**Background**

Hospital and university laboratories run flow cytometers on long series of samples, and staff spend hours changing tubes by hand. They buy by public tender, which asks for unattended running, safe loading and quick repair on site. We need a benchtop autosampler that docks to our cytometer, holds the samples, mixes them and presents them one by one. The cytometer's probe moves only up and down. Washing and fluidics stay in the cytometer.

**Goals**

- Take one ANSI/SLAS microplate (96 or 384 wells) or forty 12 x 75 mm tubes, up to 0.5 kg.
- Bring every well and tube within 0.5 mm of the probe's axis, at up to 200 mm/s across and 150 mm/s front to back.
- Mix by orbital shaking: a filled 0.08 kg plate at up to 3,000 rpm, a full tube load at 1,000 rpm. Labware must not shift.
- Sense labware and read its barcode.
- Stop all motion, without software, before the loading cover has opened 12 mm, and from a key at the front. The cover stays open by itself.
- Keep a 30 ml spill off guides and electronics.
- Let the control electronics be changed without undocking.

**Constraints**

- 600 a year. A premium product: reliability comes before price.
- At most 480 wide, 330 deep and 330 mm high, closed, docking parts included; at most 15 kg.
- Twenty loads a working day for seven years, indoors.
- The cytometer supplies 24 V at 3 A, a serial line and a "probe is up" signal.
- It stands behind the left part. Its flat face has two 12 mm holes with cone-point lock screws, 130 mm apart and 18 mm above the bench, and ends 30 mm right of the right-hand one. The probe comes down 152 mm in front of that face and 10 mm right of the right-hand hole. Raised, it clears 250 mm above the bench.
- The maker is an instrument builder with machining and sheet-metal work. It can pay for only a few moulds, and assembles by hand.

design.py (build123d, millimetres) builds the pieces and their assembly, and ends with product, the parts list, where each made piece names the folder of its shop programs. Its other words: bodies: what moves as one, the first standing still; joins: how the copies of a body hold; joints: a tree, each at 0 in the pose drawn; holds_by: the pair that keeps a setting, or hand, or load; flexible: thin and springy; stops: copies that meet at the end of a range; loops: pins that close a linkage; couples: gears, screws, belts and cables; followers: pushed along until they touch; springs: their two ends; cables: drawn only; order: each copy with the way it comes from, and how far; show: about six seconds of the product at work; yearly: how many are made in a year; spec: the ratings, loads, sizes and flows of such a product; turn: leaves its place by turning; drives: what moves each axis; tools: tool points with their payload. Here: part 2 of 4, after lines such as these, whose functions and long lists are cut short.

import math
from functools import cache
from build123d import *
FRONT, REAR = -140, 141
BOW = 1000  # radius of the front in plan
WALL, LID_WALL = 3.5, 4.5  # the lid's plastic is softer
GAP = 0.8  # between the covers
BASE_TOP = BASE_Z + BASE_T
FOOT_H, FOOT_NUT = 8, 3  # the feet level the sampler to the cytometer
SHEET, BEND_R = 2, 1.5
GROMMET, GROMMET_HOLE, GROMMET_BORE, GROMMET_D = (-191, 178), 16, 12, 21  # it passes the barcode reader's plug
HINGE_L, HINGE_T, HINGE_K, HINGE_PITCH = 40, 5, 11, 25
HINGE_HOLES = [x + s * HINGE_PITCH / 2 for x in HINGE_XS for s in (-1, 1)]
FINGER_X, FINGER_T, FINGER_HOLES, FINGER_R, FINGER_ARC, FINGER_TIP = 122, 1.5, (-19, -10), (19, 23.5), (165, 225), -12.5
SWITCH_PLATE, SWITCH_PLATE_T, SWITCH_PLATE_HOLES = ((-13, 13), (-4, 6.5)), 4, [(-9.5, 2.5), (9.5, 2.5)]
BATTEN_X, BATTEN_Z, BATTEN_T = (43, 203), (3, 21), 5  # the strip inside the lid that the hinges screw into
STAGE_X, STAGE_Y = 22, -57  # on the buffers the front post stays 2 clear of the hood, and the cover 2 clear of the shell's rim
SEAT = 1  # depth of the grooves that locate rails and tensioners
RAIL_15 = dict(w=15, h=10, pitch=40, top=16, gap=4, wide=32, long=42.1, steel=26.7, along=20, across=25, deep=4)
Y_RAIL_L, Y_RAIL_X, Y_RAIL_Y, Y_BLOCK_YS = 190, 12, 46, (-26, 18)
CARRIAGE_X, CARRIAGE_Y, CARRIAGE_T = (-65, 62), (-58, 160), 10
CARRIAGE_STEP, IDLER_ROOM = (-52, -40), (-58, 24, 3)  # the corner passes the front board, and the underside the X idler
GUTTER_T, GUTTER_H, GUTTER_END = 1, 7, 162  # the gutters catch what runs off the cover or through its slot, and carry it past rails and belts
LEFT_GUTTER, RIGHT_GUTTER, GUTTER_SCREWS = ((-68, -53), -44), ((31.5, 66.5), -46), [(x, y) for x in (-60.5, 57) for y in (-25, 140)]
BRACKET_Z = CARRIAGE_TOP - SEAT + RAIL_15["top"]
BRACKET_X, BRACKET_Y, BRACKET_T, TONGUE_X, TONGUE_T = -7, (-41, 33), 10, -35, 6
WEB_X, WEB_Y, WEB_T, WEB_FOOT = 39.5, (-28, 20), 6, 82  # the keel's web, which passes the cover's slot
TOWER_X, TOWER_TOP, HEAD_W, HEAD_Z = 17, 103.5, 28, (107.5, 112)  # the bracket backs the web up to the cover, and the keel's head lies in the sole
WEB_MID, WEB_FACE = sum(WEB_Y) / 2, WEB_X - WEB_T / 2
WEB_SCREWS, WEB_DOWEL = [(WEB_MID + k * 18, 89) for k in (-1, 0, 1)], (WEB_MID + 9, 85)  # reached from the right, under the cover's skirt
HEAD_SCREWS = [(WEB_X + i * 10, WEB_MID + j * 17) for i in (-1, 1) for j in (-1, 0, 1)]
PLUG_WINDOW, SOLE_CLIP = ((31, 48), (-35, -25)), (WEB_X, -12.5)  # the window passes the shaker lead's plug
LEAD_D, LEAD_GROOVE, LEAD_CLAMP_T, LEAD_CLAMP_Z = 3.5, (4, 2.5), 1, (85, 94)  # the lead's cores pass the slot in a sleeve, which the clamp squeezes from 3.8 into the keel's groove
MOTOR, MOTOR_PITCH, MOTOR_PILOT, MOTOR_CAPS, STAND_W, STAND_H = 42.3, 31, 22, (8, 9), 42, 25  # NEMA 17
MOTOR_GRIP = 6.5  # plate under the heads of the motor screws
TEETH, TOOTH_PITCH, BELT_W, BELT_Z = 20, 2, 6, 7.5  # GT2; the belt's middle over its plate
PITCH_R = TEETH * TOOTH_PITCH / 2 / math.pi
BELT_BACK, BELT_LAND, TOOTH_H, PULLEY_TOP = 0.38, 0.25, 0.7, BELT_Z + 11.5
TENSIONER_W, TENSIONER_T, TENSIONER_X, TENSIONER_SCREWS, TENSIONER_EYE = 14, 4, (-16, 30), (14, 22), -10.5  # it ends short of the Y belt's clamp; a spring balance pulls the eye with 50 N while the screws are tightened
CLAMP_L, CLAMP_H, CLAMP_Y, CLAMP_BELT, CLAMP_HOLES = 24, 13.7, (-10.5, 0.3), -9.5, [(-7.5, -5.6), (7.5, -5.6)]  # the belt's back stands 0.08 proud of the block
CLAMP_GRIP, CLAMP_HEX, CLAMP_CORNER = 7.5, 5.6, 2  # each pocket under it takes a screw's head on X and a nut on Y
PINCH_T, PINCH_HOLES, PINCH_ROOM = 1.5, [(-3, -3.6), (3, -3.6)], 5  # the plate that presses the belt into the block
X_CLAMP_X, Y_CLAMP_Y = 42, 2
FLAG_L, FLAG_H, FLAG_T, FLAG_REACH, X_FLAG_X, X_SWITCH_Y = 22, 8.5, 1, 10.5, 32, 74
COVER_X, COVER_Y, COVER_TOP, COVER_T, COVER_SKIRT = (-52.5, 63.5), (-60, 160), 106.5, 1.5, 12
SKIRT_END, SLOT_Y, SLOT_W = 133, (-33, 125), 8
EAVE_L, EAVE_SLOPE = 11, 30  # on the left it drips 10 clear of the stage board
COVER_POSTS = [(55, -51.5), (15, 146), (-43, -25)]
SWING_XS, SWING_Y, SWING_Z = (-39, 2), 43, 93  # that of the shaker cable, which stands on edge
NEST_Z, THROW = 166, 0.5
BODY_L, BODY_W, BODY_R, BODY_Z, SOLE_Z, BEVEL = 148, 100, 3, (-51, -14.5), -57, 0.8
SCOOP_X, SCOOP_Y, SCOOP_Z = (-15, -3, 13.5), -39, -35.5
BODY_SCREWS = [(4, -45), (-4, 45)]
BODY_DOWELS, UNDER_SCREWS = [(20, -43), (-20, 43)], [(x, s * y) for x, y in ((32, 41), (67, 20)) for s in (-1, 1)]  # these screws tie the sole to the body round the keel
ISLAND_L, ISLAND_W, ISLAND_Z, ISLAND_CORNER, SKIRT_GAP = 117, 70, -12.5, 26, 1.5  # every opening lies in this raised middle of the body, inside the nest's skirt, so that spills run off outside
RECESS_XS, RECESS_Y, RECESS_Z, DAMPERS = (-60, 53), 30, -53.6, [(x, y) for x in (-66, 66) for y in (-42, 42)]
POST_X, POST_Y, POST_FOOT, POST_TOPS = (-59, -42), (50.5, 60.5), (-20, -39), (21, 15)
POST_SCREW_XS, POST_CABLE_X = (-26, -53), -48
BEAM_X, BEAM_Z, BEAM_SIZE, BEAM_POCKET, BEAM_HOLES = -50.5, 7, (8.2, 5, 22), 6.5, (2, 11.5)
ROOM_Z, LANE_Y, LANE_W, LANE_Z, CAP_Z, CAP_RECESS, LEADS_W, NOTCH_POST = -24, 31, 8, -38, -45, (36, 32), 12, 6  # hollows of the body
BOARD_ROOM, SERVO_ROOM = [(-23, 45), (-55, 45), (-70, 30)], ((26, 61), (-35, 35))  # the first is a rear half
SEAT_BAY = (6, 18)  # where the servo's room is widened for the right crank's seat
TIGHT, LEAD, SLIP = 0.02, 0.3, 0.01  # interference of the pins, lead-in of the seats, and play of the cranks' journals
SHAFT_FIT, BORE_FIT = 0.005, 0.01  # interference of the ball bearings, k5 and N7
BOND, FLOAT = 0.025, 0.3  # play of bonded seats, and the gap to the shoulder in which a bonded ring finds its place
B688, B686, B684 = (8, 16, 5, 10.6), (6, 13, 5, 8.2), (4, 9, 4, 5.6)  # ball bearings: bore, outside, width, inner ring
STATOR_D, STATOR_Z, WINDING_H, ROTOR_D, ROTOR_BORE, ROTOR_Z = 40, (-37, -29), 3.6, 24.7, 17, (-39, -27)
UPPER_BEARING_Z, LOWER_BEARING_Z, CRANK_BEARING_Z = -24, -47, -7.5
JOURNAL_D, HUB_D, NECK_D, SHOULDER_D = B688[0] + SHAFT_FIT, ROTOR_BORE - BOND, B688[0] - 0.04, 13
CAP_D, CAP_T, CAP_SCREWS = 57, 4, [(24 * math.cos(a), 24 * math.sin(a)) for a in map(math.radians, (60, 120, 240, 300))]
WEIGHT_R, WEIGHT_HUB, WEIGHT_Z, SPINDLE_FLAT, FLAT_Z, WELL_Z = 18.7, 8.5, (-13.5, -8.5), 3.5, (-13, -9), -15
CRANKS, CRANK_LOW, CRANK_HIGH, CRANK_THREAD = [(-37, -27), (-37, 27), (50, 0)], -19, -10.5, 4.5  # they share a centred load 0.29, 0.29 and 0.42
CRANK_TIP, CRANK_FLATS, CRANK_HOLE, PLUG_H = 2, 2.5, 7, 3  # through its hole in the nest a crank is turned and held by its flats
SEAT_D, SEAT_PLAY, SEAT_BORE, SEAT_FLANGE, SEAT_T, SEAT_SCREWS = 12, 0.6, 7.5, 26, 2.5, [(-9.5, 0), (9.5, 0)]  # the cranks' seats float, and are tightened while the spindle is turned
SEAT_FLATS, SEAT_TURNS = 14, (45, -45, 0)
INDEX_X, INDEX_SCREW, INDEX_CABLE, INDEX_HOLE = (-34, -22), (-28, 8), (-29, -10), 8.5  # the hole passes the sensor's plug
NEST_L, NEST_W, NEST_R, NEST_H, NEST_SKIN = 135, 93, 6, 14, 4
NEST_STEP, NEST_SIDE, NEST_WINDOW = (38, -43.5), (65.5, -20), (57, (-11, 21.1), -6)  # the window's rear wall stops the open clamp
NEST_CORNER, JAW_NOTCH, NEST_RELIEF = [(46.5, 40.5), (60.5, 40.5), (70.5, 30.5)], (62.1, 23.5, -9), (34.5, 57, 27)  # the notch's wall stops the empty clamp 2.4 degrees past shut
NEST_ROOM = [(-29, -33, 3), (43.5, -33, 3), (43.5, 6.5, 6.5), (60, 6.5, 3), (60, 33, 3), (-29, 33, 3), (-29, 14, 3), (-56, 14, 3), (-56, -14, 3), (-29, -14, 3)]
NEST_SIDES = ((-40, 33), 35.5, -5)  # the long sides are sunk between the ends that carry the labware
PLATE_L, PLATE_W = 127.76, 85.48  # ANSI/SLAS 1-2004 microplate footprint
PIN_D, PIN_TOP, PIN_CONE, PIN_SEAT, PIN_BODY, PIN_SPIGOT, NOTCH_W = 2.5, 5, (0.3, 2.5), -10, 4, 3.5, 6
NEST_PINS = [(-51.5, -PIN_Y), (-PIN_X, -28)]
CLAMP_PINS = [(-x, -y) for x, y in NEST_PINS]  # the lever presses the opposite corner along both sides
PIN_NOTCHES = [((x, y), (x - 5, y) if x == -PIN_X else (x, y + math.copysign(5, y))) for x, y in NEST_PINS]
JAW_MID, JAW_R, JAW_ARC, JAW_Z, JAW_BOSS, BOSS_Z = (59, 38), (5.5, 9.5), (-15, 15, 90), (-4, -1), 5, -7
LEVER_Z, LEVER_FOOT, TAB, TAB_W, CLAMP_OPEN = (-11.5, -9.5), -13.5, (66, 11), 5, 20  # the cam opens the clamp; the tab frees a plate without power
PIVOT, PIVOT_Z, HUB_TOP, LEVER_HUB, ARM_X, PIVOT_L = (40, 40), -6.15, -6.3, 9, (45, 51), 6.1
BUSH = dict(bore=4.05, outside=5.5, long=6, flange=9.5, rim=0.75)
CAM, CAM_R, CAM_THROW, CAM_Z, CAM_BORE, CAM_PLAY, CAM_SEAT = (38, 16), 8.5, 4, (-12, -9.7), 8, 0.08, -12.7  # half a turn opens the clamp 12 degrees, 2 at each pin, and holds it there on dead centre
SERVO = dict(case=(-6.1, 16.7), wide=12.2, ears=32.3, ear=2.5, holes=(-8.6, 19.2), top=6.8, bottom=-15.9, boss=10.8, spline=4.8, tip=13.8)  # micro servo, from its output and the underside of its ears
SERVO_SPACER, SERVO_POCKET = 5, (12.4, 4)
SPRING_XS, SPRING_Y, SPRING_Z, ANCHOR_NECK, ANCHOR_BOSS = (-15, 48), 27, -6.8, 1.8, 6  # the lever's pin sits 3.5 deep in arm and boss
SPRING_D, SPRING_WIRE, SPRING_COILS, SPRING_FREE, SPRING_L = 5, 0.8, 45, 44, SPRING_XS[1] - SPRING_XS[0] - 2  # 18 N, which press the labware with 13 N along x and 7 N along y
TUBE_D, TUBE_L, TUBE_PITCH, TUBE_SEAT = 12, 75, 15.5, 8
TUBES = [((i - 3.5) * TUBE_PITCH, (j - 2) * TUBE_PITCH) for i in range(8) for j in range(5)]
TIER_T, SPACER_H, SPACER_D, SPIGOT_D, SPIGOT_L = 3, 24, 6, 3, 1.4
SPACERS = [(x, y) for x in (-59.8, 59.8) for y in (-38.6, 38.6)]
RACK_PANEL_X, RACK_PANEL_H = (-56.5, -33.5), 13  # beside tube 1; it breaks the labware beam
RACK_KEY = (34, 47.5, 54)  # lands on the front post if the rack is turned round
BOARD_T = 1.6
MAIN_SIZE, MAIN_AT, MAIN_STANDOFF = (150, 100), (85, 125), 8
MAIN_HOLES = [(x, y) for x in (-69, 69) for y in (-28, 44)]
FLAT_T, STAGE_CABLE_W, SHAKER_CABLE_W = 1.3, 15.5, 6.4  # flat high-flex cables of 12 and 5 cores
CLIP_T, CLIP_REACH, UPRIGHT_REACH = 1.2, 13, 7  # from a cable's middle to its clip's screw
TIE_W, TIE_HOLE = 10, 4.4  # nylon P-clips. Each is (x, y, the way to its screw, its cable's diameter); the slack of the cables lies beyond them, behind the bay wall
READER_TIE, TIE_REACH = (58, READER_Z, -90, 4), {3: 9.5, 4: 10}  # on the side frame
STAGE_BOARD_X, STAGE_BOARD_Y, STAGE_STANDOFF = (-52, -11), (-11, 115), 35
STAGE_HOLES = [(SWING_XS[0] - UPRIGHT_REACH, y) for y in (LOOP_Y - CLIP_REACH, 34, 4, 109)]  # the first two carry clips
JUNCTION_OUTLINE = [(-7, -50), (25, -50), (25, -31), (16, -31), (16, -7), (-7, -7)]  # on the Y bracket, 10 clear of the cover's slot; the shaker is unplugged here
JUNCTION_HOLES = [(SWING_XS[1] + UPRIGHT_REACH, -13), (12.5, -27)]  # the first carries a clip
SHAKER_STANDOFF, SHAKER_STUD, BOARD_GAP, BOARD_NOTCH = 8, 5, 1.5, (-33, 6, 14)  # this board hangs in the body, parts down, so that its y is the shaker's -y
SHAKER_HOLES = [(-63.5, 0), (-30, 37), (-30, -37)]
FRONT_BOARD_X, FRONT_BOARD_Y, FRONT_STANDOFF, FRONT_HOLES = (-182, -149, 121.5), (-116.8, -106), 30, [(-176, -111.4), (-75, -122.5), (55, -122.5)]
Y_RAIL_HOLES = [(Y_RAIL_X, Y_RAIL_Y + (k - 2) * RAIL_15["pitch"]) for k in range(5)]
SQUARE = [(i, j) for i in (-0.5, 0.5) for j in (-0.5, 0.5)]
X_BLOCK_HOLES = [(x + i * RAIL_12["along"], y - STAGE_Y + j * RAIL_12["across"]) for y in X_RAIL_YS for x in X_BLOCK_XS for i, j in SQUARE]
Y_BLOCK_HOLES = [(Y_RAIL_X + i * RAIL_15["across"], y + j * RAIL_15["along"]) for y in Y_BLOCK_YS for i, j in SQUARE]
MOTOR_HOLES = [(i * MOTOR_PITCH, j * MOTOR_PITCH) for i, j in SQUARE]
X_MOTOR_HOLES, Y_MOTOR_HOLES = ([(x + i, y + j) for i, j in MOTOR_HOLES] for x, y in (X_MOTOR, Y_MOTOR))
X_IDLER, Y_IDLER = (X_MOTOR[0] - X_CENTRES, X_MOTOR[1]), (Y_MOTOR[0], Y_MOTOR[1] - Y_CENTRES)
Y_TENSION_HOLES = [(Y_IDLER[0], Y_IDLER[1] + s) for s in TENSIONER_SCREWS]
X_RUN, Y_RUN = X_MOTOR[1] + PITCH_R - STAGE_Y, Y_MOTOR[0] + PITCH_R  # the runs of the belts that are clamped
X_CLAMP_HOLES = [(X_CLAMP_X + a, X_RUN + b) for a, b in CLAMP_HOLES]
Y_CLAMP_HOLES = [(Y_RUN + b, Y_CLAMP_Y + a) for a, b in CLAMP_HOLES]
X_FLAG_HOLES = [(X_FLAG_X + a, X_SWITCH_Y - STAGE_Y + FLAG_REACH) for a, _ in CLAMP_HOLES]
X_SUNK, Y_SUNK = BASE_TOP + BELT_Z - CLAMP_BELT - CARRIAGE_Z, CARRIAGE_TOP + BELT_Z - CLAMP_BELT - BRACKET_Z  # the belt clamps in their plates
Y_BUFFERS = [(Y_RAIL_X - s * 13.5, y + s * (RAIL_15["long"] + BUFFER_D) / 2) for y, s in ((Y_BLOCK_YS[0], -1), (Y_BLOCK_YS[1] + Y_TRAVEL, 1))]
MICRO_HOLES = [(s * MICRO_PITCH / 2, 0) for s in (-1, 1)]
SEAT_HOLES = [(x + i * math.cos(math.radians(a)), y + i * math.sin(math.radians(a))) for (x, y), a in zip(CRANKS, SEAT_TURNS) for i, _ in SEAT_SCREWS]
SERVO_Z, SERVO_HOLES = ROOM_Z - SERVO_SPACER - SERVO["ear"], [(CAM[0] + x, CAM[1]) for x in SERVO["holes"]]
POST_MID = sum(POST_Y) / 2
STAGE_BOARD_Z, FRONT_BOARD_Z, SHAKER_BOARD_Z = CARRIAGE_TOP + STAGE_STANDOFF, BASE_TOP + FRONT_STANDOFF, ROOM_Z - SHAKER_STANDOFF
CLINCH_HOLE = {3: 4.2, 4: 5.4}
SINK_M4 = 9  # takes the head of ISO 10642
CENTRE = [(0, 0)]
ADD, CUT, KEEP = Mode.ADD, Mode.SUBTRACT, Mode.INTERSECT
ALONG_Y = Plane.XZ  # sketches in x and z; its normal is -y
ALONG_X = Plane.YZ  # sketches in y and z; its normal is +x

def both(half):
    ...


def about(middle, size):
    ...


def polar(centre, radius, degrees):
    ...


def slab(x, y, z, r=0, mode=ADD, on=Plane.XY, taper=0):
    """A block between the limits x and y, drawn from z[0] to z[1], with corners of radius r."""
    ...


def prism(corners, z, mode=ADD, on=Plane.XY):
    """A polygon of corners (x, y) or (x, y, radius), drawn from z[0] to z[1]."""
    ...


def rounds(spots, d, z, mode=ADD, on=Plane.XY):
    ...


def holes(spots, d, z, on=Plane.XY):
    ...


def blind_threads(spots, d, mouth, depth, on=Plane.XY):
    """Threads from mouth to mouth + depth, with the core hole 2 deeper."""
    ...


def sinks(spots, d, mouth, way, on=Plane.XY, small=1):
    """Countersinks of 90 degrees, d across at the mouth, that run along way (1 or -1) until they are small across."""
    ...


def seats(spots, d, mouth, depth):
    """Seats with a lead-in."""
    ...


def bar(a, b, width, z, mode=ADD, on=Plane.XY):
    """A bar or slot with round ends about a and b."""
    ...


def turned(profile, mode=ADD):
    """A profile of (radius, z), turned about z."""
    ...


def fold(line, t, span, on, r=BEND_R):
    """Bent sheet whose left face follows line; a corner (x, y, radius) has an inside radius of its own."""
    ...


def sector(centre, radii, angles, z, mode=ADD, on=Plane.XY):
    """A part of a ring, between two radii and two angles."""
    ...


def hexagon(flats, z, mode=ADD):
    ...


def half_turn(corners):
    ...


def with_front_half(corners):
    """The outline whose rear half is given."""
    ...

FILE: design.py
def make_lid_batten():
    through = (0, BATTEN_T)
    with BuildPart() as batten:
        slab(BATTEN_X, BATTEN_Z, through, 2)
        holes([(x, HINGE_PITCH / 2) for x in HINGE_HOLES], 4, through)
        holes([(FINGER_X + x, HINGE_PITCH / 2) for x in FINGER_HOLES], 3, through)
    return batten.part


def make_lid_finger():
    """Turns with the lid about the hinges' axis, and its level tip presses the lid switch when it is shut."""
    back, half, z = -(HINGE_K / 2 + LID_WALL + BATTEN_T), FINGER_T / 2, about(HINGE_PITCH / 2, 13)
    inner, outer = (polar((0, 0), r, FINGER_ARC[0]) for r in FINGER_R)
    with BuildPart() as finger:
        fold([(FINGER_HOLES[0] - 5, back), (half, back), (half, inner[0])], FINGER_T, z, Plane.XY)
        prism([inner, (inner[0], z[1]), (outer[0], z[1], 2), outer], both(half), on=ALONG_X)
        sector((0, 0), FINGER_R, FINGER_ARC, both(half), on=ALONG_X)
        slab(both(half), (-FINGER_R[1], 0), (-FINGER_R[1], FINGER_TIP), mode=CUT)
        holes([(x, HINGE_PITCH / 2) for x in FINGER_HOLES], 3.4, (-back, FINGER_T - back), ALONG_Y)
    return finger.part


def make_switch_plate():
    through = (0, SWITCH_PLATE_T)
    with BuildPart() as plate:
        slab(*SWITCH_PLATE, through, 2)
        holes(SWITCH_PLATE_HOLES, 3, through)
        holes(MICRO_HOLES, 2, through)
    return plate.part


# The stage


def make_carriage():
    through, groove = (0, CARRIAGE_T), (CARRIAGE_T - SEAT, CARRIAGE_T)
    (left, right), (front, rear), (step_x, step_y), (room_x, room_w, room_z) = CARRIAGE_X, CARRIAGE_Y, CARRIAGE_STEP, IDLER_ROOM
    with BuildPart() as carriage:
        prism([(step_x, front, 4), (right, front, 4), (right, rear, 4), (left, rear, 4), (left, step_y, 4), (step_x, step_y, 6)], through)
        slab((left - 5, room_x), about(X_IDLER[1] - STAGE_Y, room_w), (0, room_z), 3, CUT)
        bar(*[(Y_RAIL_X, y) for y in about(Y_RAIL_Y, Y_RAIL_L + 1)], RAIL_15["w"] + 0.1, groove, CUT)
        bar(*[(Y_IDLER[0], Y_IDLER[1] + y) for y in (TENSIONER_X[0] - 2, TENSIONER_X[1] + 3)], TENSIONER_W + 0.4, groove, CUT)
        slab((X_CLAMP_X - CLAMP_L / 2 - 0.2, right + 5), (X_RUN + CLAMP_Y[0] - 0.3, X_RUN + PINCH_ROOM), (0, X_SUNK), 3, CUT)  # open to the right; its end lines the clamp up with the threads
        holes(X_BLOCK_HOLES + Y_MOTOR_HOLES, 3.4, through)
        holes(X_BLOCK_HOLES, 6.5, (CARRIAGE_T / 2, CARRIAGE_T))
        holes(Y_MOTOR_HOLES, 6.5, (0, CARRIAGE_T - MOTOR_GRIP))
        holes(Y_RAIL_HOLES + Y_TENSION_HOLES + X_CLAMP_HOLES + X_FLAG_HOLES + STAGE_HOLES + COVER_POSTS + GUTTER_SCREWS, 3, through)
        holes(Y_BUFFERS, 4, through)
    return carriage.part


def channel(sides, front, screws):
    """A gutter's floor and side walls."""
    left, right = sides
    fold([(right, GUTTER_H), (right, 0), (left, 0), (left, GUTTER_H)], GUTTER_T, (-GUTTER_END, -front), ALONG_Y, GUTTER_T)
    holes(screws, 3.4, (0, GUTTER_T))


def make_left_gutter():
    with BuildPart() as gutter:  # open at both ends
        channel(*LEFT_GUTTER, GUTTER_SCREWS[:2])
    return gutter.part


def make_right_gutter():
    """Open at the rear; the corners of its front wall are filled with sealant."""
    ((left, right), front), bent = RIGHT_GUTTER, 2 * GUTTER_T + 0.5
    with BuildPart() as gutter:
        channel((left, right), front + bent, GUTTER_SCREWS[2:])
        fold([(front + bent, 0), (front, 0), (front, GUTTER_H)], GUTTER_T, (left + bent, right - bent), ALONG_X, GUTTER_T)
        slab((left, right), (front, front + GUTTER_T), (bent, GUTTER_H))
        for side in ((left, left + GUTTER_T), (right - GUTTER_T, right)):
            slab(side, (front + GUTTER_T + 0.4, front + bent), (bent, GUTTER_H))
    return gutter.part


def make_y_bracket():
    """Its tower and the step beside it are the keel's seat, milled square to the face that lies on the blocks."""
    right, foot, tongue, top = WEB_FACE + WEB_T, (0, BRACKET_T), about(Y_CLAMP_Y, CLAMP_L + 2), TOWER_TOP - BRACKET_Z
    seat = ALONG_X.offset(WEB_FACE).shift_origin((WEB_FACE, 0, -BRACKET_Z))
    with BuildPart() as bracket:
        prism([(BRACKET_X, BRACKET_Y[0], 3), (right, BRACKET_Y[0], 3), (right, BRACKET_Y[1], 3), (BRACKET_X, BRACKET_Y[1], 3), (BRACKET_X, tongue[1], 5), (TONGUE_X, tongue[1], 3), (TONGUE_X, tongue[0], 3), (BRACKET_X, tongue[0], 5)], foot)
        slab((TONGUE_X, BRACKET_X), BRACKET_Y, (TONGUE_T, BRACKET_T), mode=CUT)
        slab((TONGUE_X, Y_RUN + PINCH_ROOM), BRACKET_Y, (0, Y_SUNK), mode=CUT)
        slab((TOWER_X, WEB_FACE), WEB_Y, (BRACKET_T, top))
        slab((WEB_FACE, right), WEB_Y, (BRACKET_T, WEB_FOOT - BRACKET_Z))
        holes(Y_BLOCK_HOLES + Y_CLAMP_HOLES, 3.4, foot)
        holes(Y_BLOCK_HOLES, 6.5, (BRACKET_T - 3.5, top))
        holes(JUNCTION_HOLES, 3, foot)
        blind_threads(WEB_SCREWS, 4, 0, -9.5, seat)
        holes([WEB_DOWEL], 3 - TIGHT, (-7, 0), seat)
    return bracket.part


def make_keel():
    """Carries the shaker through the cover's slot. With the tower behind it, the shaker rocks at 70 to 95 Hz, by the Y guide's stiffness, against 50 Hz at full speed."""
    web = about(WEB_X, WEB_T)
    with BuildPart() as keel:
        slab(web, WEB_Y, (WEB_FOOT, HEAD_Z[0]))
        slab(about(WEB_X, HEAD_W), WEB_Y, HEAD_Z, 3)
        slab(about(WEB_X, LEAD_GROOVE[0]), (WEB_Y[0], WEB_Y[0] + LEAD_GROOVE[1]), (WEB_FOOT, HEAD_Z[1]), mode=CUT)
        bar(WEB_DOWEL, (WEB_DOWEL[0], WEB_FOOT - 5), 3.1, web, CUT, ALONG_X)
        holes(WEB_SCREWS, 4.5, web, ALONG_X)
        holes(HEAD_SCREWS, 3, HEAD_Z)
    return keel.part


def make_lead_clamp():
    """Lies under the keel's front screw, and reaches round the web's edge over the groove."""
    right, front = WEB_FACE + WEB_T, WEB_Y[0] + LEAD_GROOVE[1] - LEAD_D
    with BuildPart() as clamp:
        fold([(WEB_FACE, front), (right, front), (right, WEB_SCREWS[0][0] + 6)], LEAD_CLAMP_T, LEAD_CLAMP_Z, Plane.XY, LEAD_CLAMP_T)
        holes(WEB_SCREWS[:1], 4.5, (right, right + LEAD_CLAMP_T), ALONG_X)
    return clamp.part


def make_motor_stand():
    """The belt, hung on the motor's pulley, comes down through its open side and leaves it toward -x."""
    through = (0, STAND_H)
    with BuildPart() as stand:
        slab(about(0, STAND_W), about(0, STAND_W), through, 4)
        seats(CENTRE, MOTOR_PILOT + 0.1, STAND_H, -STAND_H)
        slab((-STAND_W, 0), about(0, 17), through, mode=CUT)
        holes(MOTOR_HOLES, 3.4, through)
    return stand.part


def make_tensioner():
    through = (0, TENSIONER_T)
    with BuildPart() as plate:
        slab(TENSIONER_X, about(0, TENSIONER_W), through, 2)
        holes(CENTRE, 3, through)
        holes([(TENSIONER_EYE, 0)], 3.4, through)
        bar((TENSIONER_SCREWS[0] - 2, 0), (TENSIONER_SCREWS[1] + 2, 0), 3.4, through, CUT)
    return plate.part


def make_belt_clamp():
    """Stands inside the belt's loop; the belt's pitch line runs along x, with the teeth toward -y, in a groove with a lip on each side."""
    groove = about(CLAMP_BELT, BELT_W + 0.4)
    with BuildPart() as clamp:
        slab(about(0, CLAMP_L), CLAMP_Y, (-CLAMP_H, 0))
        chamfer(clamp.edges().filter_by(Axis.Z).group_by(Axis.Y)[0], CLAMP_CORNER)
        slab(about(0, CLAMP_L), (-BELT_LAND, CLAMP_Y[1]), groove, mode=CUT)
        with BuildSketch(Plane.XY.offset(groove[0])):
            with Locations((0, -BELT_LAND)):
                with GridLocations(TOOTH_PITCH, 1, CLAMP_L // TOOTH_PITCH + 1, 1):
                    Polygon((-0.7, 0), (-0.4, -TOOTH_H - 0.05), (0.4, -TOOTH_H - 0.05), (0.7, 0), align=None)
        extrude(amount=groove[1] - groove[0], dir=(0, 0, 1), mode=CUT)
        with BuildSketch(Plane.XY.offset(-CLAMP_H)):
            with Locations(*CLAMP_HOLES):
                RegularPolygon(CLAMP_HEX / 2, 6, major_radius=False)
        extrude(amount=CLAMP_H - CLAMP_GRIP, mode=CUT)
        holes(CLAMP_HOLES, 3.4, (-CLAMP_H, 0))
        holes(PINCH_HOLES, 2.3, [-y for y in CLAMP_Y], ALONG_Y)
    return clamp.part


def make_belt_plate():
    through = (0, PINCH_T)
    with BuildPart() as plate:
        slab(about(0, CLAMP_L), (-CLAMP_H, -0.3), through, 1)
        holes(PINCH_HOLES, 3.1, through)
    return plate.part


def make_flag():
    """Its leg lies on z = 0 with the screws along x; the blade stands up at -y."""
    with BuildPart() as flag:
        fold([(4.5, 0), (-FLAG_REACH - FLAG_T / 2, 0), (-FLAG_REACH - FLAG_T / 2, FLAG_H)], FLAG_T, about(0, FLAG_L), ALONG_X, FLAG_T)
        holes([(x, 0) for x, _ in CLAMP_HOLES], 3.4, (0, FLAG_T))
    return flag.part


def make_stage_cover():
    (left, right), (front, back) = COVER_X, COVER_Y
    bent, low, through = COVER_T + BEND_R + 0.5, -COVER_SKIRT, (-COVER_T, 0)
    with BuildPart() as cover:
        slab((left + bent, right - bent), (front + bent, back), through)
        slab((0, right), (SKIRT_END + 2, back), through, 2)
        fold([polar((left, 0), EAVE_L, 180 + EAVE_SLOPE), (left, 0), (left + bent, 0)], COVER_T, (-front - bent, -back), ALONG_Y)
        fold([(right - bent, 0), (right, 0), (right, low)], COVER_T, (-front - bent, -SKIRT_END), ALONG_Y)
        fold([(front, low), (front, 0), (front + bent, 0)], COVER_T, (left + bent, right - bent), ALONG_X)
        slab(COVER_X, (front, front + COVER_T), (low, -bent))  # the skirts close the corner
        slab((right - COVER_T, right), (front + COVER_T + 0.4, front + bent), (low, -bent))
        slab(about(WEB_X, SLOT_W), SLOT_Y, through, 2, CUT)
        holes(COVER_POSTS, 3.4, through)
    return cover.part

# The shaker


def make_sole():
    through, x, y, ear = (SOLE_Z, BODY_Z[0]), BODY_L / 2, BODY_W / 2, POST_Y[1]
    side = [(x, y, BODY_R), (POST_FOOT[0], y, 3), (POST_FOOT[0], ear, 2), (POST_X[0], ear, 2), (POST_X[0], y, 3), (-x, y, BODY_R)]
    with BuildPart() as sole:
        prism(with_front_half(side), through)
        for start in RECESS_XS:
            for s in (-1, 1):
                slab((start, math.copysign(BODY_L, start)), (s * RECESS_Y, s * (y + 4)), (RECESS_Z, BODY_Z[0]), 3, CUT)
        slab(about(WEB_X, HEAD_W + 0.2), about(WEB_MID, WEB_Y[1] - WEB_Y[0] + 0.2), (SOLE_Z, HEAD_Z[1] - NEST_Z), 3, CUT)
        slab(*PLUG_WINDOW, through, 3, CUT)
        holes(BODY_DOWELS, 3 - TIGHT, through)
        holes(HEAD_SCREWS, 3.4, through)
        sinks(HEAD_SCREWS, 6.8, BODY_Z[0], -1)
        holes(UNDER_SCREWS, 4.5, through)
        sinks(UNDER_SCREWS, SINK_M4, SOLE_Z, 1)
        holes([(POST_SCREW_XS[1], s) for s in both(POST_MID)], 3.4, through)
        sinks([(POST_SCREW_XS[1], s) for s in both(POST_MID)], 6.8, SOLE_Z, 1)
        holes(BODY_SCREWS + [(POST_SCREW_XS[0], s) for s in both(POST_MID)], 3, through)
    return sole.part


def make_shaker_body():
    (low, top), edge = BODY_Z, BODY_W / 2
    scoop = [(SCOOP_X[0] - 10, -edge - 10), (SCOOP_X[2], -edge - 10), (SCOOP_X[2], SCOOP_Y, 4), (SCOOP_X[1], SCOOP_Y, 8), (SCOOP_X[0], -edge, 8), (SCOOP_X[0] - 10, -edge)]
    shoulder, (x, y) = UPPER_BEARING_Z + B688[2], (ISLAND_L / 2, ISLAND_W / 2)
    with BuildPart() as body:
        slab(about(0, BODY_L), about(0, BODY_W), BODY_Z, BODY_R)
        for corners in (scoop, half_turn(scoop)):
            prism(corners, (SCOOP_Z, top), CUT)
        chamfer(body.faces().sort_by(Axis.Z)[-1].edges(), BEVEL)
        holes(BODY_SCREWS, 3.4, (low, SCOOP_Z))
        prism([(*c, 5) for c in ((-x, -y), (x, -y), (x, y - ISLAND_CORNER), (x - ISLAND_CORNER, y), (-x, y))], (top, ISLAND_Z))  # its cut corner passes the clamp lever
        prism([(*c, 7) for c in with_front_half(BOARD_ROOM)], (low, ROOM_Z), CUT)  # rooms and cable ways
        slab(*SERVO_ROOM, (low, ROOM_Z), 7, CUT)
        bar(CRANKS[2], polar(CRANKS[2], SEAT_BAY[0], 0), SEAT_BAY[1], (low, ROOM_Z), CUT)
        slab(both(CAP_RECESS[0]), both(CAP_RECESS[1]), (low, CAP_Z), mode=CUT)
        slab(both(CAP_RECESS[0]), about(LANE_Y, LANE_W), (low, LANE_Z), mode=CUT)
        slab((-CAP_RECESS[0], 0), about(0, LEADS_W), (low, LANE_Z), mode=CUT)
        slab(about(POST_CABLE_X, NOTCH_POST), both(edge), (low, CAP_Z), mode=CUT)
        seats(CENTRE, STATOR_D + 0.05, CAP_Z, STATOR_Z[1] - CAP_Z)
        holes(CENTRE, STATOR_D - 2, (CAP_Z, UPPER_BEARING_Z))
        seats(CENTRE, B688[1] + BOND, UPPER_BEARING_Z, B688[2])
        holes(CENTRE, SHOULDER_D, (shoulder, ISLAND_Z))
        holes(CENTRE, 2 * WEIGHT_R + 3, (WELL_Z, ISLAND_Z))
        holes(CRANKS, SEAT_D + SEAT_PLAY, (ROOM_Z, ISLAND_Z))
        slab((INDEX_X[0] - 1.5, -WEIGHT_R + 6), (INDEX_CABLE[1] - 5.5, INDEX_SCREW[1] + 5), (WELL_Z, ISLAND_Z), 3, CUT)
        holes([INDEX_SCREW], 2, (ROOM_Z, WELL_Z))
        holes([INDEX_CABLE], INDEX_HOLE, (ROOM_Z, WELL_Z))
        bar(CAM, (CAM[0] + SERVO_POCKET[1], CAM[1]), SERVO_POCKET[0], (ROOM_Z, SERVO_Z + SERVO["boss"] + 0.3), CUT)
        seats([CAM], CAM_BORE, ISLAND_Z, ROOM_Z - ISLAND_Z)
        blind_threads(CAP_SCREWS, 3, CAP_Z, 7.5)
        blind_threads(SEAT_HOLES + SHAKER_HOLES, 3, ROOM_Z, SHAKER_STUD + 0.8)
        blind_threads(SERVO_HOLES, 2, ROOM_Z, 5.2)
        blind_threads(UNDER_SCREWS, 4, low, 9.5)
        seats(BODY_DOWELS, 3.02, low, 7)
    return body.part


def cap_profiles():
    """The outside and the bearing's seat, each from the top down."""
    rim, seat, spigot, step = LOWER_BEARING_Z + B688[2], (B688[1] - BORE_FIT) / 2, STATOR_D / 2, CAP_Z + 1.5
    outside = [(11, rim), (11, step), (spigot - LEAD, step), (spigot, step - LEAD), (spigot, CAP_Z), (CAP_D / 2, CAP_Z), (CAP_D / 2, CAP_Z - CAP_T)]
    return outside, [(seat + LEAD, rim), (seat, rim - LEAD), (seat, LOWER_BEARING_Z), (SHOULDER_D / 2, LOWER_BEARING_Z)]


def make_bearing_cap():
    under, (outside, inside) = CAP_Z - CAP_T, cap_profiles()
    with BuildPart() as cap:
        turned([*outside, (SHOULDER_D / 2, under), *inside[::-1]])
        holes(CAP_SCREWS, 3.4, (under, CAP_Z))
        sinks(CAP_SCREWS, 6.8, under, 1)
    return cap.part


def pin_profile(d, z, collar, collar_z):
    """A crank pin on its collar, from its lead-in down."""
    return [(d / 2 - LEAD, z[1]), (d / 2, z[1] - LEAD), (d / 2, z[0]), (collar / 2, z[0]), (collar / 2, collar_z)]


def round_solid(profile):
    """A solid of revolution whose profile is closed along its axis."""
    with BuildPart() as solid:
        turned([(0, profile[0][1]), *profile, (0, profile[-1][1])])
    return solid.part


def spindle_profiles(stock=0):
    """Its lower end, its upper end and its crank pin, each from the tip; stock is left on what is ground."""
    low, collar, flange = LOWER_BEARING_Z, 5, (9.5, ROTOR_Z[1] + 1.5)
    tail, journal, hub, neck = (d / 2 + stock for d in (B688[0] - BOND, JOURNAL_D, HUB_D, NECK_D))
    seat, over = low + B688[2] + FLOAT, UPPER_BEARING_Z + B688[2]
    lower = [(tail - LEAD, low), (tail, low + LEAD), (tail, seat), (collar, seat), (collar, ROTOR_Z[0]), (hub - LEAD, ROTOR_Z[0]), (hub, ROTOR_Z[0] + LEAD), (hub, ROTOR_Z[1]), (flange[0], ROTOR_Z[1]), flange]
    upper = [(neck, WEIGHT_Z[1]), (neck, over), (journal, over), (journal, UPPER_BEARING_Z), (collar, UPPER_BEARING_Z), (collar, flange[1])]
    return lower, upper, pin_profile(B686[0] - BOND + 2 * stock, (CRANK_BEARING_Z - FLOAT, CRANK_BEARING_Z + B686[2]), 6.8, WEIGHT_Z[1])


def make_spindle():
    lower, upper, pin = spindle_profiles()
    with BuildPart() as spindle:
        add(round_solid(lower + upper[::-1]))
        with Locations((THROW, 0)):
            add(round_solid(pin))
        slab((SPINDLE_FLAT, 5), both(4), FLAT_Z, mode=CUT)
    return spindle.part


def crank_profiles(stock=0):
    """Its journal and disc, and its pin, each from the tip; stock is left on journal and pin, which are ground."""
    low, seat, journal, top = CRANK_LOW + 0.05, CRANK_LOW + B684[2], (B684[0] - SLIP) / 2 + stock, CRANK_HIGH - 0.5
    disc = [(journal - LEAD, low), (journal, low + LEAD), (journal, seat), (2.7, seat), (2.7, seat + 0.5), (4, seat + 0.5), (4, top)]
    return disc, pin_profile(B684[0] - BOND + 2 * stock, (CRANK_HIGH, CRANK_HIGH + B684[2] + CRANK_TIP), 5.4, top)


def make_idler_crank():
    disc, pin = crank_profiles()
    with BuildPart() as crank:
        add(round_solid(disc))
        with Locations((THROW, 0)):
            add(round_solid(pin))
        for s in (-1, 1):
            slab(both(4), (s * CRANK_FLATS / 2, s * 4), (pin[0][1] - CRANK_TIP, pin[0][1]), mode=CUT)
        blind_threads(CENTRE, 2, disc[0][1], CRANK_THREAD)
    return crank.part


def seat_profiles():
    """The outside and the bearing's seat, each from the top down."""
    top, boss, bore = CRANK_LOW + B684[2], SEAT_D / 2, (B684[1] + BOND) / 2
    outside = [(boss - LEAD, top), (boss, top - LEAD), (boss, ROOM_Z), (SEAT_FLANGE / 2, ROOM_Z), (SEAT_FLANGE / 2, ROOM_Z - SEAT_T)]
    return outside, [(bore + LEAD, top), (bore, top - LEAD), (bore, CRANK_LOW), (SEAT_BORE / 2, CRANK_LOW)]


def make_crank_seat():
    under, (outside, inside) = ROOM_Z - SEAT_T, seat_profiles()
    with BuildPart() as seat:
        turned([*outside, (SEAT_BORE / 2, under), *inside[::-1]])
        slab(both(SEAT_FLANGE), about(0, SEAT_FLATS), (under, CRANK_HIGH), mode=KEEP)
        holes(SEAT_SCREWS, 4, (under, ROOM_Z))
    return seat.part


def make_counterweight():
    """Its half disc balances the nest and a filled plate of 0.08 kg, which is shaken fastest, on their throw."""
    with BuildPart() as weight:
        rounds(CENTRE, 2 * WEIGHT_R, WEIGHT_Z)
        slab((0, WEIGHT_R), both(WEIGHT_R), WEIGHT_Z, mode=CUT)
        rounds(CENTRE, 2 * WEIGHT_HUB, WEIGHT_Z)
        fillet([e for e in weight.edges().filter_by(Axis.Z) if abs(abs(e.center().Y) - WEIGHT_HUB) < 0.01], 3)
        seats(CENTRE, B688[0], WEIGHT_Z[0], WEIGHT_Z[1] - WEIGHT_Z[0])
        holes([(0, sum(WEIGHT_Z) / 2)], 3, (0, WEIGHT_R), ALONG_X)
    return weight.part


def make_nest():
    through, edge, right = (-NEST_H, 0), NEST_W / 2, NEST_L / 2
    recess = [(SCOOP_X[0] - 6, -edge - 5), (NEST_STEP[0] + 8, -edge - 5), (NEST_STEP[0], NEST_STEP[1], 4), (SCOOP_X[2] + 3, NEST_STEP[1], 1), (SCOOP_X[2], SCOOP_Y, 3), (SCOOP_X[1], SCOOP_Y, 8), (SCOOP_X[0] + 3, -edge, 8), (SCOOP_X[0] - 6, -edge)]
    (window_x, window, window_z), (left, knee, side), (notch_x, notch_y, notch_z), (sunk_x, sunk_y, sunk_z) = NEST_WINDOW, NEST_CORNER, JAW_NOTCH, NEST_SIDES
    with BuildPart() as nest:
        slab(both(right), both(edge), through, NEST_R)
        chamfer(nest.faces().sort_by(Axis.Z)[-1].edges(), BEVEL)
        with BuildSketch(Plane.XY.offset(-NEST_H)) as ears:  # round the pins' spigots
            RectangleRounded(NEST_L, NEST_W, NEST_R)
            with Locations(*NEST_PINS):
                Circle(NOTCH_W / 2)
            fillet([v for v in ears.vertices() if max(abs(v.X) - right, abs(v.Y) - edge) ** 2 < 1e-6 and min(math.dist(spot, (v.X, v.Y)) for spot in NEST_PINS) < NOTCH_W], 3)
        extrude(amount=NEST_H + PIN_SEAT)
        for corners in (recess, half_turn(recess)):
            prism(corners, through, CUT)
        prism([(*NEST_SIDE, 4), (NEST_SIDE[0] + 5, NEST_SIDE[1] - 8), (NEST_SIDE[0] + 5, edge), (NEST_SIDE[0], edge)], through, CUT)
        prism([(*left, 3), (*knee, 3), side, (side[0], edge + 5), (left[0], edge + 5)], through, CUT)  # where the clamp swings
        slab((notch_x, right + 5), (notch_y, edge), (notch_z, 0), 3, CUT)
        slab(about(0, ISLAND_L + 2 * SKIRT_GAP), about(0, ISLAND_W + 2 * SKIRT_GAP), (-NEST_H, CRANK_HIGH), 5 + SKIRT_GAP, CUT)
        prism(NEST_ROOM, (-NEST_H, -NEST_SKIN), CUT)
        rounds(CENTRE, 20, (CRANK_BEARING_Z, -NEST_SKIN))
        slab((window_x, right + 5), window, (-NEST_H, window_z), 3, CUT)
        slab(NEST_RELIEF[:2], (NEST_RELIEF[2], edge + 5), (-NEST_H, notch_z), mode=CUT)
        holes([PIVOT], BUSH["flange"] + 1.1, (-NEST_H, PIVOT_Z))
        seats(CENTRE, B686[1] - BORE_FIT, CRANK_BEARING_Z, B686[2])
        holes(CENTRE, 10, (CRANK_BEARING_Z, CRANK_BEARING_Z + B686[2] + 0.8))
        seats(CRANKS, B684[1] + BOND, CRANK_HIGH, B684[2])
        holes(CRANKS, CRANK_HOLE, through)
        holes([PIVOT], 3, through)
        holes([(SPRING_XS[0], SPRING_Y)], 2, (-NEST_SKIN, 0))
        for ends in PIN_NOTCHES:
            bar(*ends, NOTCH_W, (PIN_SEAT, 0), CUT)
        holes(NEST_PINS, PIN_SPIGOT, (-NEST_H, PIN_SEAT))
        for s in (-1, 1):
            slab(sunk_x, (s * sunk_y, s * (edge + 5)), (sunk_z, 0), 3, CUT)
    return nest.part


def nest_pin_profiles():
    """Its spigot and body, and its tip, each from the end."""
    tip, body, spigot, end = PIN_D / 2, PIN_BODY / 2, (PIN_SPIGOT - BOND) / 2, 0.2 - NEST_H
    lower = [(spigot - 0.2, end), (spigot, end + 0.4), (spigot, PIN_SEAT), (body, PIN_SEAT)]
    return lower, [(PIN_CONE[0], PIN_TOP), (tip, PIN_TOP - PIN_CONE[1]), (tip, -0.3), (body, -0.3)]


def make_nest_pin():
    lower, upper = nest_pin_profiles()
    return round_solid(lower + upper[::-1])


def clamp_pin_profiles():
    """Its foot and its tip, each from the end."""
    return [(PIN_D / 2 - LEAD, BOSS_Z), (PIN_D / 2, BOSS_Z + LEAD)], nest_pin_profiles()[1][:2]


def make_clamp_pin():
    foot, tip = clamp_pin_profiles()
    return round_solid(foot + tip[::-1])


def lever_finger(z):
    """The part of the lever that reaches round the nest's corner to the pin at the right side."""
    with BuildPart() as finger:
        sector(JAW_MID, JAW_R, JAW_ARC[:2], z)
        bar(polar(JAW_MID, sum(JAW_R) / 2, JAW_ARC[0]), CLAMP_PINS[1], JAW_R[1] - JAW_R[0], z)
        rounds(CLAMP_PINS[1:], JAW_BOSS, z)
    return finger.part


def lever_casting():
    wall, arm = (LEVER_Z[0], JAW_Z[1]), sum(ARM_X) / 2
    with BuildPart() as lever:
        rounds([PIVOT], LEVER_HUB, (LEVER_Z[0], HUB_TOP))
        bar(PIVOT, CLAMP_PINS[0], 7, LEVER_Z)
        prism([PIVOT, (ARM_X[0], PIVOT[1] - 8, 3), (ARM_X[0], TAB[1] - TAB_W / 2, 2), (TAB[0], TAB[1] - TAB_W / 2), (TAB[0], TAB[1] + TAB_W / 2), (ARM_X[1], TAB[1] + TAB_W / 2, 2), (ARM_X[1], CLAMP_PINS[0][1]), (arm, CLAMP_PINS[0][1])], LEVER_Z)
        rounds([TAB], TAB_W, LEVER_Z)
        rounds(CLAMP_PINS[:1], JAW_BOSS, wall)
        bar(CLAMP_PINS[0], polar(JAW_MID, sum(JAW_R) / 2, JAW_ARC[2]), JAW_R[1] - JAW_R[0], wall)
        sector(JAW_MID, JAW_R, JAW_ARC[1:], (LEVER_FOOT, JAW_Z[1]))
        rounds([(SPRING_XS[1], SPRING_Y)], ANCHOR_BOSS, (LEVER_FOOT, LEVER_Z[0]))
        add(lever_finger(JAW_Z))
        rounds(CLAMP_PINS[1:], JAW_BOSS, (BOSS_Z, JAW_Z[0]))
    return lever.part


def make_clamp_lever():
    through = (LEVER_Z[0], JAW_Z[1])
    with BuildPart() as lever:
        add(lever_casting())
        holes([PIVOT], BUSH["outside"], through)
        holes(CLAMP_PINS, PIN_D - TIGHT, through)
        holes([(SPRING_XS[1], SPRING_Y)], 2, (LEVER_FOOT, LEVER_Z[1]))
    return lever.part


def make_clamp_cam():
    """Its journal runs in the body and is pressed onto the servo's spline, whose teeth cut their own seat."""
    low, tip = SERVO_Z + SERVO["boss"] + 0.5, SERVO_Z + SERVO["tip"]
    with BuildPart() as cam:
        rounds(CENTRE, CAM_BORE - CAM_PLAY, (low, CAM_Z[0]))
        rounds([(-CAM_THROW, 0)], 2 * CAM_R, CAM_Z)
        holes(CENTRE, SERVO["spline"] - 0.1, (low, tip))
        holes(CENTRE, 2.4, (tip, CAM_Z[1]))
        holes(CENTRE, 4.3, (CAM_SEAT, CAM_Z[1]))
    return cam.part


def post(top, inward):
    """A post that holds one end of the light beam; its pocket faces the nest, along y toward inward."""
    low, half = BODY_Z[0], (POST_Y[1] - POST_Y[0]) / 2
    face, floor = -inward * half, -inward * (half - BEAM_POCKET)
    with BuildPart() as upright:
        prism([(POST_X[0], low), (POST_FOOT[0], low), (*POST_FOOT, 2), (POST_X[1], POST_FOOT[1], 4), (POST_X[1], top, 1.5), (POST_X[0], top, 1.5)], both(half), on=ALONG_Y)
        outside = upright.faces().sort_by(Axis.Y)[0 if inward > 0 else -1]
        chamfer(outside.edges(), BEVEL)
        slab(about(BEAM_X, BEAM_SIZE[0] + 0.4), (POST_TOPS[0] - BEAM_SIZE[2] - 3, top + 5), (face, floor), 2, CUT, ALONG_Y)
        slab(about(POST_CABLE_X - 0.3, 4.2), (low, POST_TOPS[0] - BEAM_SIZE[2]), (face, face + inward * 4), mode=CUT, on=ALONG_Y)
        holes([(BEAM_X, z) for z in BEAM_HOLES], 2, both(half), ALONG_Y)
        holes([(POST_SCREW_XS[0], 0)], 3.4, (low, POST_FOOT[1]))
        blind_threads([(POST_SCREW_XS[1], 0)], 3, low, 7.5)
    return upright.part


def make_front_post():
    return post(POST_TOPS[0], 1)


def make_rear_post():
    return post(POST_TOPS[1], -1)


def make_clamp_spring():
    with BuildPart() as spring:
        rounds(CENTRE, SPRING_D, (0, SPRING_L))
        holes(CENTRE, SPRING_D - 2 * SPRING_WIRE, (0, SPRING_L))
    return spring.part


# The tube rack


def tier(hole):
    through = (0, TIER_T)
    with BuildPart() as plate:
        slab(about(0, PLATE_L), about(0, PLATE_W), through, 4)
        holes(TUBES, hole, through)
        holes(SPACERS, SPIGOT_D + 0.1, through)
    return plate.part


def make_rack_base():
    left, right, end = RACK_KEY
    with BuildPart() as base:
        add(tier(TUBE_SEAT))
        prism([(left, PLATE_W / 2), (right, PLATE_W / 2), (right, end, 3), (left, end, 3)], (0, TIER_T))
    return base.part


def make_rack_panel():
    with BuildPart() as panel:
        slab(RACK_PANEL_X, (0, RACK_PANEL_H), (0, TIER_T))
    return panel.part


def make_rack_shelf():
    return tier(TUBE_D + 0.6)


def make_rack_spacer():
    with BuildPart() as spacer:
        rounds(CENTRE, SPACER_D, (0, SPACER_H))
        rounds(CENTRE, SPIGOT_D, (-SPIGOT_L, SPACER_H + SPIGOT_L))
        ends = spacer.faces().sort_by(Axis.Z)
        chamfer(ends[0].edges() + ends[-1].edges(), LEAD)
    return spacer.part


# The circuit boards, bare


def make_main_board():
    with BuildPart() as board:
        slab(*[about(0, size) for size in MAIN_SIZE], (0, BOARD_T), 3)
        holes(MAIN_HOLES, 3.2, (0, BOARD_T))
    return board.part


def make_stage_board():
    with BuildPart() as board:
        slab(STAGE_BOARD_X, STAGE_BOARD_Y, (0, BOARD_T), 3)
        holes(STAGE_HOLES, 3.2, (0, BOARD_T))
    return board.part


def make_junction_board():
    with BuildPart() as board:
        prism([(*c, 2) for c in JUNCTION_OUTLINE], (0, BOARD_T))
        holes(JUNCTION_HOLES, 3.2, (0, BOARD_T))
    return board.part


def make_shaker_board():
    (right, rear), (chamfer_x, _), (left, chamfer_y) = BOARD_ROOM
    half = [(right - BOARD_GAP, rear - BOARD_GAP, 6), (chamfer_x + 1, rear - BOARD_GAP, 6), (left + BOARD_GAP, chamfer_y - 1, 6)]
    with BuildPart() as board:
        prism(with_front_half(half), (0, BOARD_T))
        slab((BOARD_NOTCH[0], right + 5), BOARD_NOTCH[1:], (0, BOARD_T), 2, CUT)  # passes the index sensor's lead
        holes(CENTRE, CAP_D + 1, (0, BOARD_T))  # passes the bearing cap
        holes(SHAKER_HOLES, 3.2, (0, BOARD_T))
    return board.part


def make_front_board():
    (left, step, right), (neck, back), through = FRONT_BOARD_X, FRONT_BOARD_Y, (0, BOARD_T)
    with BuildPart() as board:
        rounds([(0, FRONT + BOW)], 2 * (BOW - WALL - 1.5), through)
        slab((step, right), (FRONT, neck), through, mode=KEEP)
        prism([(left, neck, 2), (step + 12, neck), (step + 2, back, 2), (left, back, 2)], through)
        holes(FRONT_HOLES, 3.2, through)
    return board.part


# Bought parts

CAP_HEADS, BUTTON_HEADS, PAN_HEADS = {2: (3.8, 2, 1.5), 3: (5.5, 3, 2.5), 4: (7, 4, 3)}, {3: (5.7, 1.65, 2), 4: (7.6, 2.2, 2.5)}, {2: (4, 1.6), 2.9: (5.5, 2.4), 3: (5.6, 2.4), 4: (8, 3.1)}


def shank(d, top, length):
    return [(0, -length), (0.4 * d, -length), (d / 2, 0.1 * d - length), (d / 2, top)]


@cache
def make_cap_screw(d, length):
    head, high, key = CAP_HEADS[d]
    with BuildPart() as screw:
        turned([*shank(d, 0, length), (head / 2, 0), (head / 2, high), (0, high)])
        hexagon(key, (high / 2, high), CUT)
    return screw.part


def domed_screw(d, length, head, high, rim):
    with BuildSketch(Plane.XZ) as section:
        with BuildLine():
            Polyline((0.3 * head, high), (0, high), *shank(d, 0, length), (head / 2, 0), (head / 2, rim))
            SagittaArc((0.3 * head, high), (head / 2, rim), 0.12 * high)
        make_face()
    revolve(section.sketch, Axis.Z)


@cache
def make_button_screw(d, length):
    head, high, key = BUTTON_HEADS[d]
    with BuildPart() as screw:
        domed_screw(d, length, head, high, 0.2 * high)
        hexagon(key, (0.4 * high, high), CUT)
    return screw.part


@cache
def make_pan_screw(d, length):
    head, high = PAN_HEADS[d]
    with BuildPart() as screw:
        domed_screw(d, length, head, high, 0.45 * high)
        for arms in ((d, d / 4), (d / 4, d)):
            slab(about(0, arms[0]), about(0, arms[1]), (0.45 * high, high), mode=CUT)
    return screw.part


@cache
def make_sunk_screw(d, length):
    head = 2.24 * d
    with BuildPart() as screw:
        turned([*shank(d, (d - head) / 2, length), (head / 2, 0), (0, 0)])
        hexagon(BUTTON_HEADS[d][2], (-0.44 * d, 0), CUT)
    return screw.part


@cache
def make_set_screw(d, length):
    with BuildPart() as screw:
        turned([*shank(d, 0, length), (0, 0)])
        hexagon(d / 2, (-1.5, 0), CUT)
    return screw.part


def make_shoulder_screw():
    with BuildPart() as screw:
        turned([*shank(3, -PIVOT_L, PIVOT_L + 4), (2, -PIVOT_L), (2, 0), (3.5, 0), (3.5, 1.6), (0, 1.6)])
        hexagon(2, (0.2, 1.6), CUT)
    return screw.part


def make_flanged_bush():
    """Its flange's seat lies on z = 0, and its body stands up."""
    with BuildPart() as bush:
        rounds(CENTRE, BUSH["flange"], (-BUSH["rim"], 0))
        rounds(CENTRE, BUSH["outside"] + TIGHT, (0, BUSH["long"] - BUSH["rim"]))
        holes(CENTRE, BUSH["bore"], both(BUSH["long"]))
    return bush.part


@cache
def make_ring(bore, outside, high):
    """Washers, buffers, clinch standoffs and the core of an idler."""
    with BuildPart() as ring:
        rounds(CENTRE, outside, (0, high))
        holes(CENTRE, bore, (0, high))
    return ring.part


@cache
def make_dowel(d, length):
    with BuildPart() as pin:
        rounds(CENTRE, d, (0, length))
        chamfer(pin.edges().filter_by(GeomType.CIRCLE), 0.12 * d)
    return pin.part


def make_spring_pin(length):
    """Its neck, which keeps the spring's loop, lies at z = 0."""
    with BuildPart() as pin:
        with Locations((0, 0, -ANCHOR_NECK)):
            add(make_dowel(2, length))
        turned([(1.1, -0.4), (0.5, -0.4), (0.5, 0.4), (1.1, 0.4)], CUT)
    return pin.part


@cache
def make_clinch_nut(d):
    body, high = {3: (6.3, 1.5), 4: (7.9, 2)}[d]
    with BuildPart() as nut:
        turned([(d / 2, -0.9), (CLINCH_HOLE[d] / 2, -0.9), (CLINCH_HOLE[d] / 2, 0), (body / 2, 0), (body / 2, high), (d / 2, high)])
    return nut.part


@cache
def make_standoff(d, length, stud=None):
    with BuildPart() as standoff:
        hexagon({3: 5.5, 4: 8}[d], (0, length))
        rounds(CENTRE, d, (-(stud or 2 * d), 0))
        holes(CENTRE, d, (length - min(2.5 * d, length - 1), length))
    return standoff.part


@cache
def make_nut(d, flats, high):
    with BuildPart() as nut:
        hexagon(flats, (0, high))
        holes(CENTRE, d, (0, high))
    return nut.part


def make_foot():
    with BuildPart() as foot:
        turned([(0, 0), (10, 0), (11.2, 1.2), (12.5, FOOT_H), (3, FOOT_H), (3, BASE_TOP), (0, BASE_TOP)])
    return foot.part


def make_damper():
    with BuildPart() as pad:
        turned([(0, -3), (4.2, -3), (5, 0), (0, 0)])
    return pad.part


def make_lid_pad():
    with BuildPart() as pad:
        rounds(CENTRE, 5, (0, GAP))
    return pad.part


def make_grommet():
    with BuildPart() as grommet:
        rounds(CENTRE, GROMMET_D, (0, 2))
        rounds(CENTRE, GROMMET_D, (-SHEET - 2, -SHEET))
        fillet(grommet.edges().filter_by(GeomType.CIRCLE), 0.8)
        rounds(CENTRE, GROMMET_HOLE, (-SHEET, 0))
        holes(CENTRE, GROMMET_BORE, (-SHEET - 2, 2))
    return grommet.part


def make_nest_plug():
    with BuildPart() as plug:
        rounds(CENTRE, CRANK_HOLE + 0.1, (-PLUG_H, 0))
        chamfer(plug.edges().sort_by(Axis.Z)[0], LEAD)
    return plug.part


def make_cable_clip():
    """The flat cable runs along x; the screw is toward -y."""
    with BuildPart() as clip:
        slab(both(5), about(0, STAGE_CABLE_W + 2 * CLIP_T), (0, FLAT_T + 2 * CLIP_T))
        slab(both(5), (-CLIP_REACH - 4.5, 0), (0, 2 * CLIP_T))
        slab(both(5), about(0, STAGE_CABLE_W), (CLIP_T, CLIP_T + FLAT_T), mode=CUT)
        holes([(0, -CLIP_REACH)], 4.4, (0, 2 * CLIP_T))
    return clip.part


def make_upright_clip():
    """The flat cable runs on edge along y; the screw is toward -x."""
    slit = about(SWING_Z - STAGE_BOARD_Z - BOARD_T, SHAKER_CABLE_W)
    with BuildPart() as clip:
        slab(about(0, FLAT_T + 2 * CLIP_T), both(4), (0, slit[1] + CLIP_T))
        slab((-UPRIGHT_REACH - 4, 0), both(4), (0, 2 * CLIP_T))
        slab(about(0, FLAT_T), both(4), slit, mode=CUT)
        holes([(-UPRIGHT_REACH, 0)], 3.4, (0, 2 * CLIP_T))
    return clip.part


@cache
def make_p_clip(d):
    """Screwed shut. The cable runs along y; the screw is toward +x."""
    axis, reach = d / 2 + CLIP_T, TIE_REACH[d]
    with BuildPart() as clip:
        slab((0, reach), about(0, TIE_W), (0, 2 * CLIP_T))
        rounds([(reach, 0)], TIE_W, (0, 2 * CLIP_T))
        rounds([(0, axis)], d + 2 * CLIP_T, about(0, TIE_W), on=ALONG_Y)
        holes([(0, axis)], d, about(0, TIE_W), ALONG_Y)
        holes([(reach, 0)], TIE_HOLE, (0, 2 * CLIP_T))
    return clip.part


def make_sole_clip():
    """The flat cable runs along y."""
    with BuildPart() as clip:
        slab(both(6), both(4), (0, FLAT_T + 2 * CLIP_T))
        slab(about(0, SHAKER_CABLE_W), both(4), (CLIP_T, CLIP_T + FLAT_T), mode=CUT)
    return clip.part


def rail_section(size, play):
    w, waist, h = size["w"] / 2 + play, size["w"] / 2 - 1 + play, size["h"]
    side = [(w, -play), (w, 0.45 * h), (waist, 0.58 * h), (waist, 0.68 * h), (w, 0.8 * h), (w, h + play)]
    return side + [(-y, z) for y, z in side[::-1]]


def make_rail(size, length):
    count = (length - 10) // size["pitch"] + 1
    screws = [((k - (count - 1) / 2) * size["pitch"], 0) for k in range(count)]
    with BuildPart() as rail:
        prism(rail_section(size, 0), about(0, length), on=ALONG_X)
        holes(screws, 3.5, (0, size["h"]))
        holes(screws, 6, (size["h"] - 4.5, size["h"]))
    return rail.part


def block_holes(size):
    return [(i * size["along"], j * size["across"]) for i, j in SQUARE]


def make_block(size):
    with BuildPart() as block:
        slab(about(0, size["steel"]), about(0, size["wide"]), (size["gap"], size["top"]))
        slab(about(0, size["long"]), about(0, size["wide"] - 0.8), (size["gap"], size["top"] - 0.5))
        prism(rail_section(size, 0.1), about(0, size["long"]), CUT, ALONG_X)
        holes(block_holes(size), 3, (size["top"] - size["deep"], size["top"]))
    return block.part


def motor_slice(z):
    a, b = MOTOR / 2, MOTOR / 2 - 4.5
    prism([(a, -b), (a, b), (b, a), (-b, a), (-a, b), (-a, -b), (-b, -a), (b, -a)], z)

def make_motor_caps(length):
    with BuildPart() as caps:
        motor_slice((-MOTOR_CAPS[0], 0))
        motor_slice((-length, MOTOR_CAPS[1] - length))
        rounds(CENTRE, MOTOR_PILOT, (0, 2))
        holes(CENTRE, 5.1, (1 - MOTOR_CAPS[0], 2))
        holes(MOTOR_HOLES, 3, (-4.5, 0))
        slab(both(4), (-MOTOR / 2 - 2, -MOTOR / 2), about(5 - length, 5))  # the leads' outlet
    return caps.part


def make_motor_stack(length):
    with BuildPart() as stack:
        motor_slice((MOTOR_CAPS[1] - length, -MOTOR_CAPS[0]))
    return stack.part


def make_motor_shaft():
    with BuildPart() as shaft:
        turned([(0, -6.9), (2.5, -6.9), (2.5, 23.7), (2.2, 24), (0, 24)])
        slab(both(3), (2, 3), (4, 24), mode=CUT)
    return shaft.part


def toothed_wheel(z):
    root = PITCH_R - BELT_LAND - 0.01
    with BuildSketch(Plane.XY.offset(z[0])) as wheel:
        Circle(root)
        with PolarLocations(root, TEETH):
            Polygon((0.2, 0.7), (-0.75, 0.42), (-0.75, -0.42), (0.2, -0.7), align=None, mode=CUT)
    extrude(wheel.sketch, amount=z[1] - z[0], dir=(0, 0, 1))


def make_pulley():
    with BuildPart() as pulley:
        rounds(CENTRE, 16, (0, 8))
        toothed_wheel((8, 15))
        rounds(CENTRE, 16, (15, 16))
        holes(CENTRE, 5, (0, 16))
        holes([(0, 3.5)], 3, (-8, 0), ALONG_Y)
        holes([(0, 3.5)], 3, (0, 8), ALONG_X)
    return pulley.part


def make_idler():
    with BuildPart() as idler:
        rounds(CENTRE, 16, (0.3, 1))
        toothed_wheel((1, 8))
        rounds(CENTRE, 16, (8, 8.7))
        holes(CENTRE, 7.06, (0, 9))
    return idler.part


def make_belt(centres):
    """Round two pulleys, at the origin and at -centres on x. It is endless."""

    def point(s, out):
        lap = centres + math.pi * PITCH_R
        side, s = (1, -1)[int(s // lap) % 2], s % lap
        turn = max(s - centres, 0) / PITCH_R
        x, y = min(s, centres) - centres / 2 + (PITCH_R + out) * math.sin(turn), (PITCH_R + out) * math.cos(turn)
        return (side * x - centres / 2, side * y)

    tooth = [(-0.62, -BELT_LAND), (-0.36, -BELT_LAND - TOOTH_H), (0.36, -BELT_LAND - TOOTH_H), (0.62, -BELT_LAND)]
    with BuildPart() as belt:
        bar((-centres, 0), (0, 0), 2 * (PITCH_R + BELT_BACK), about(0, BELT_W))
        prism([point(k * TOOTH_PITCH + s, out) for k in range(2 * centres // TOOTH_PITCH + TEETH) for s, out in tooth], about(0, BELT_W), CUT)
    return belt.part
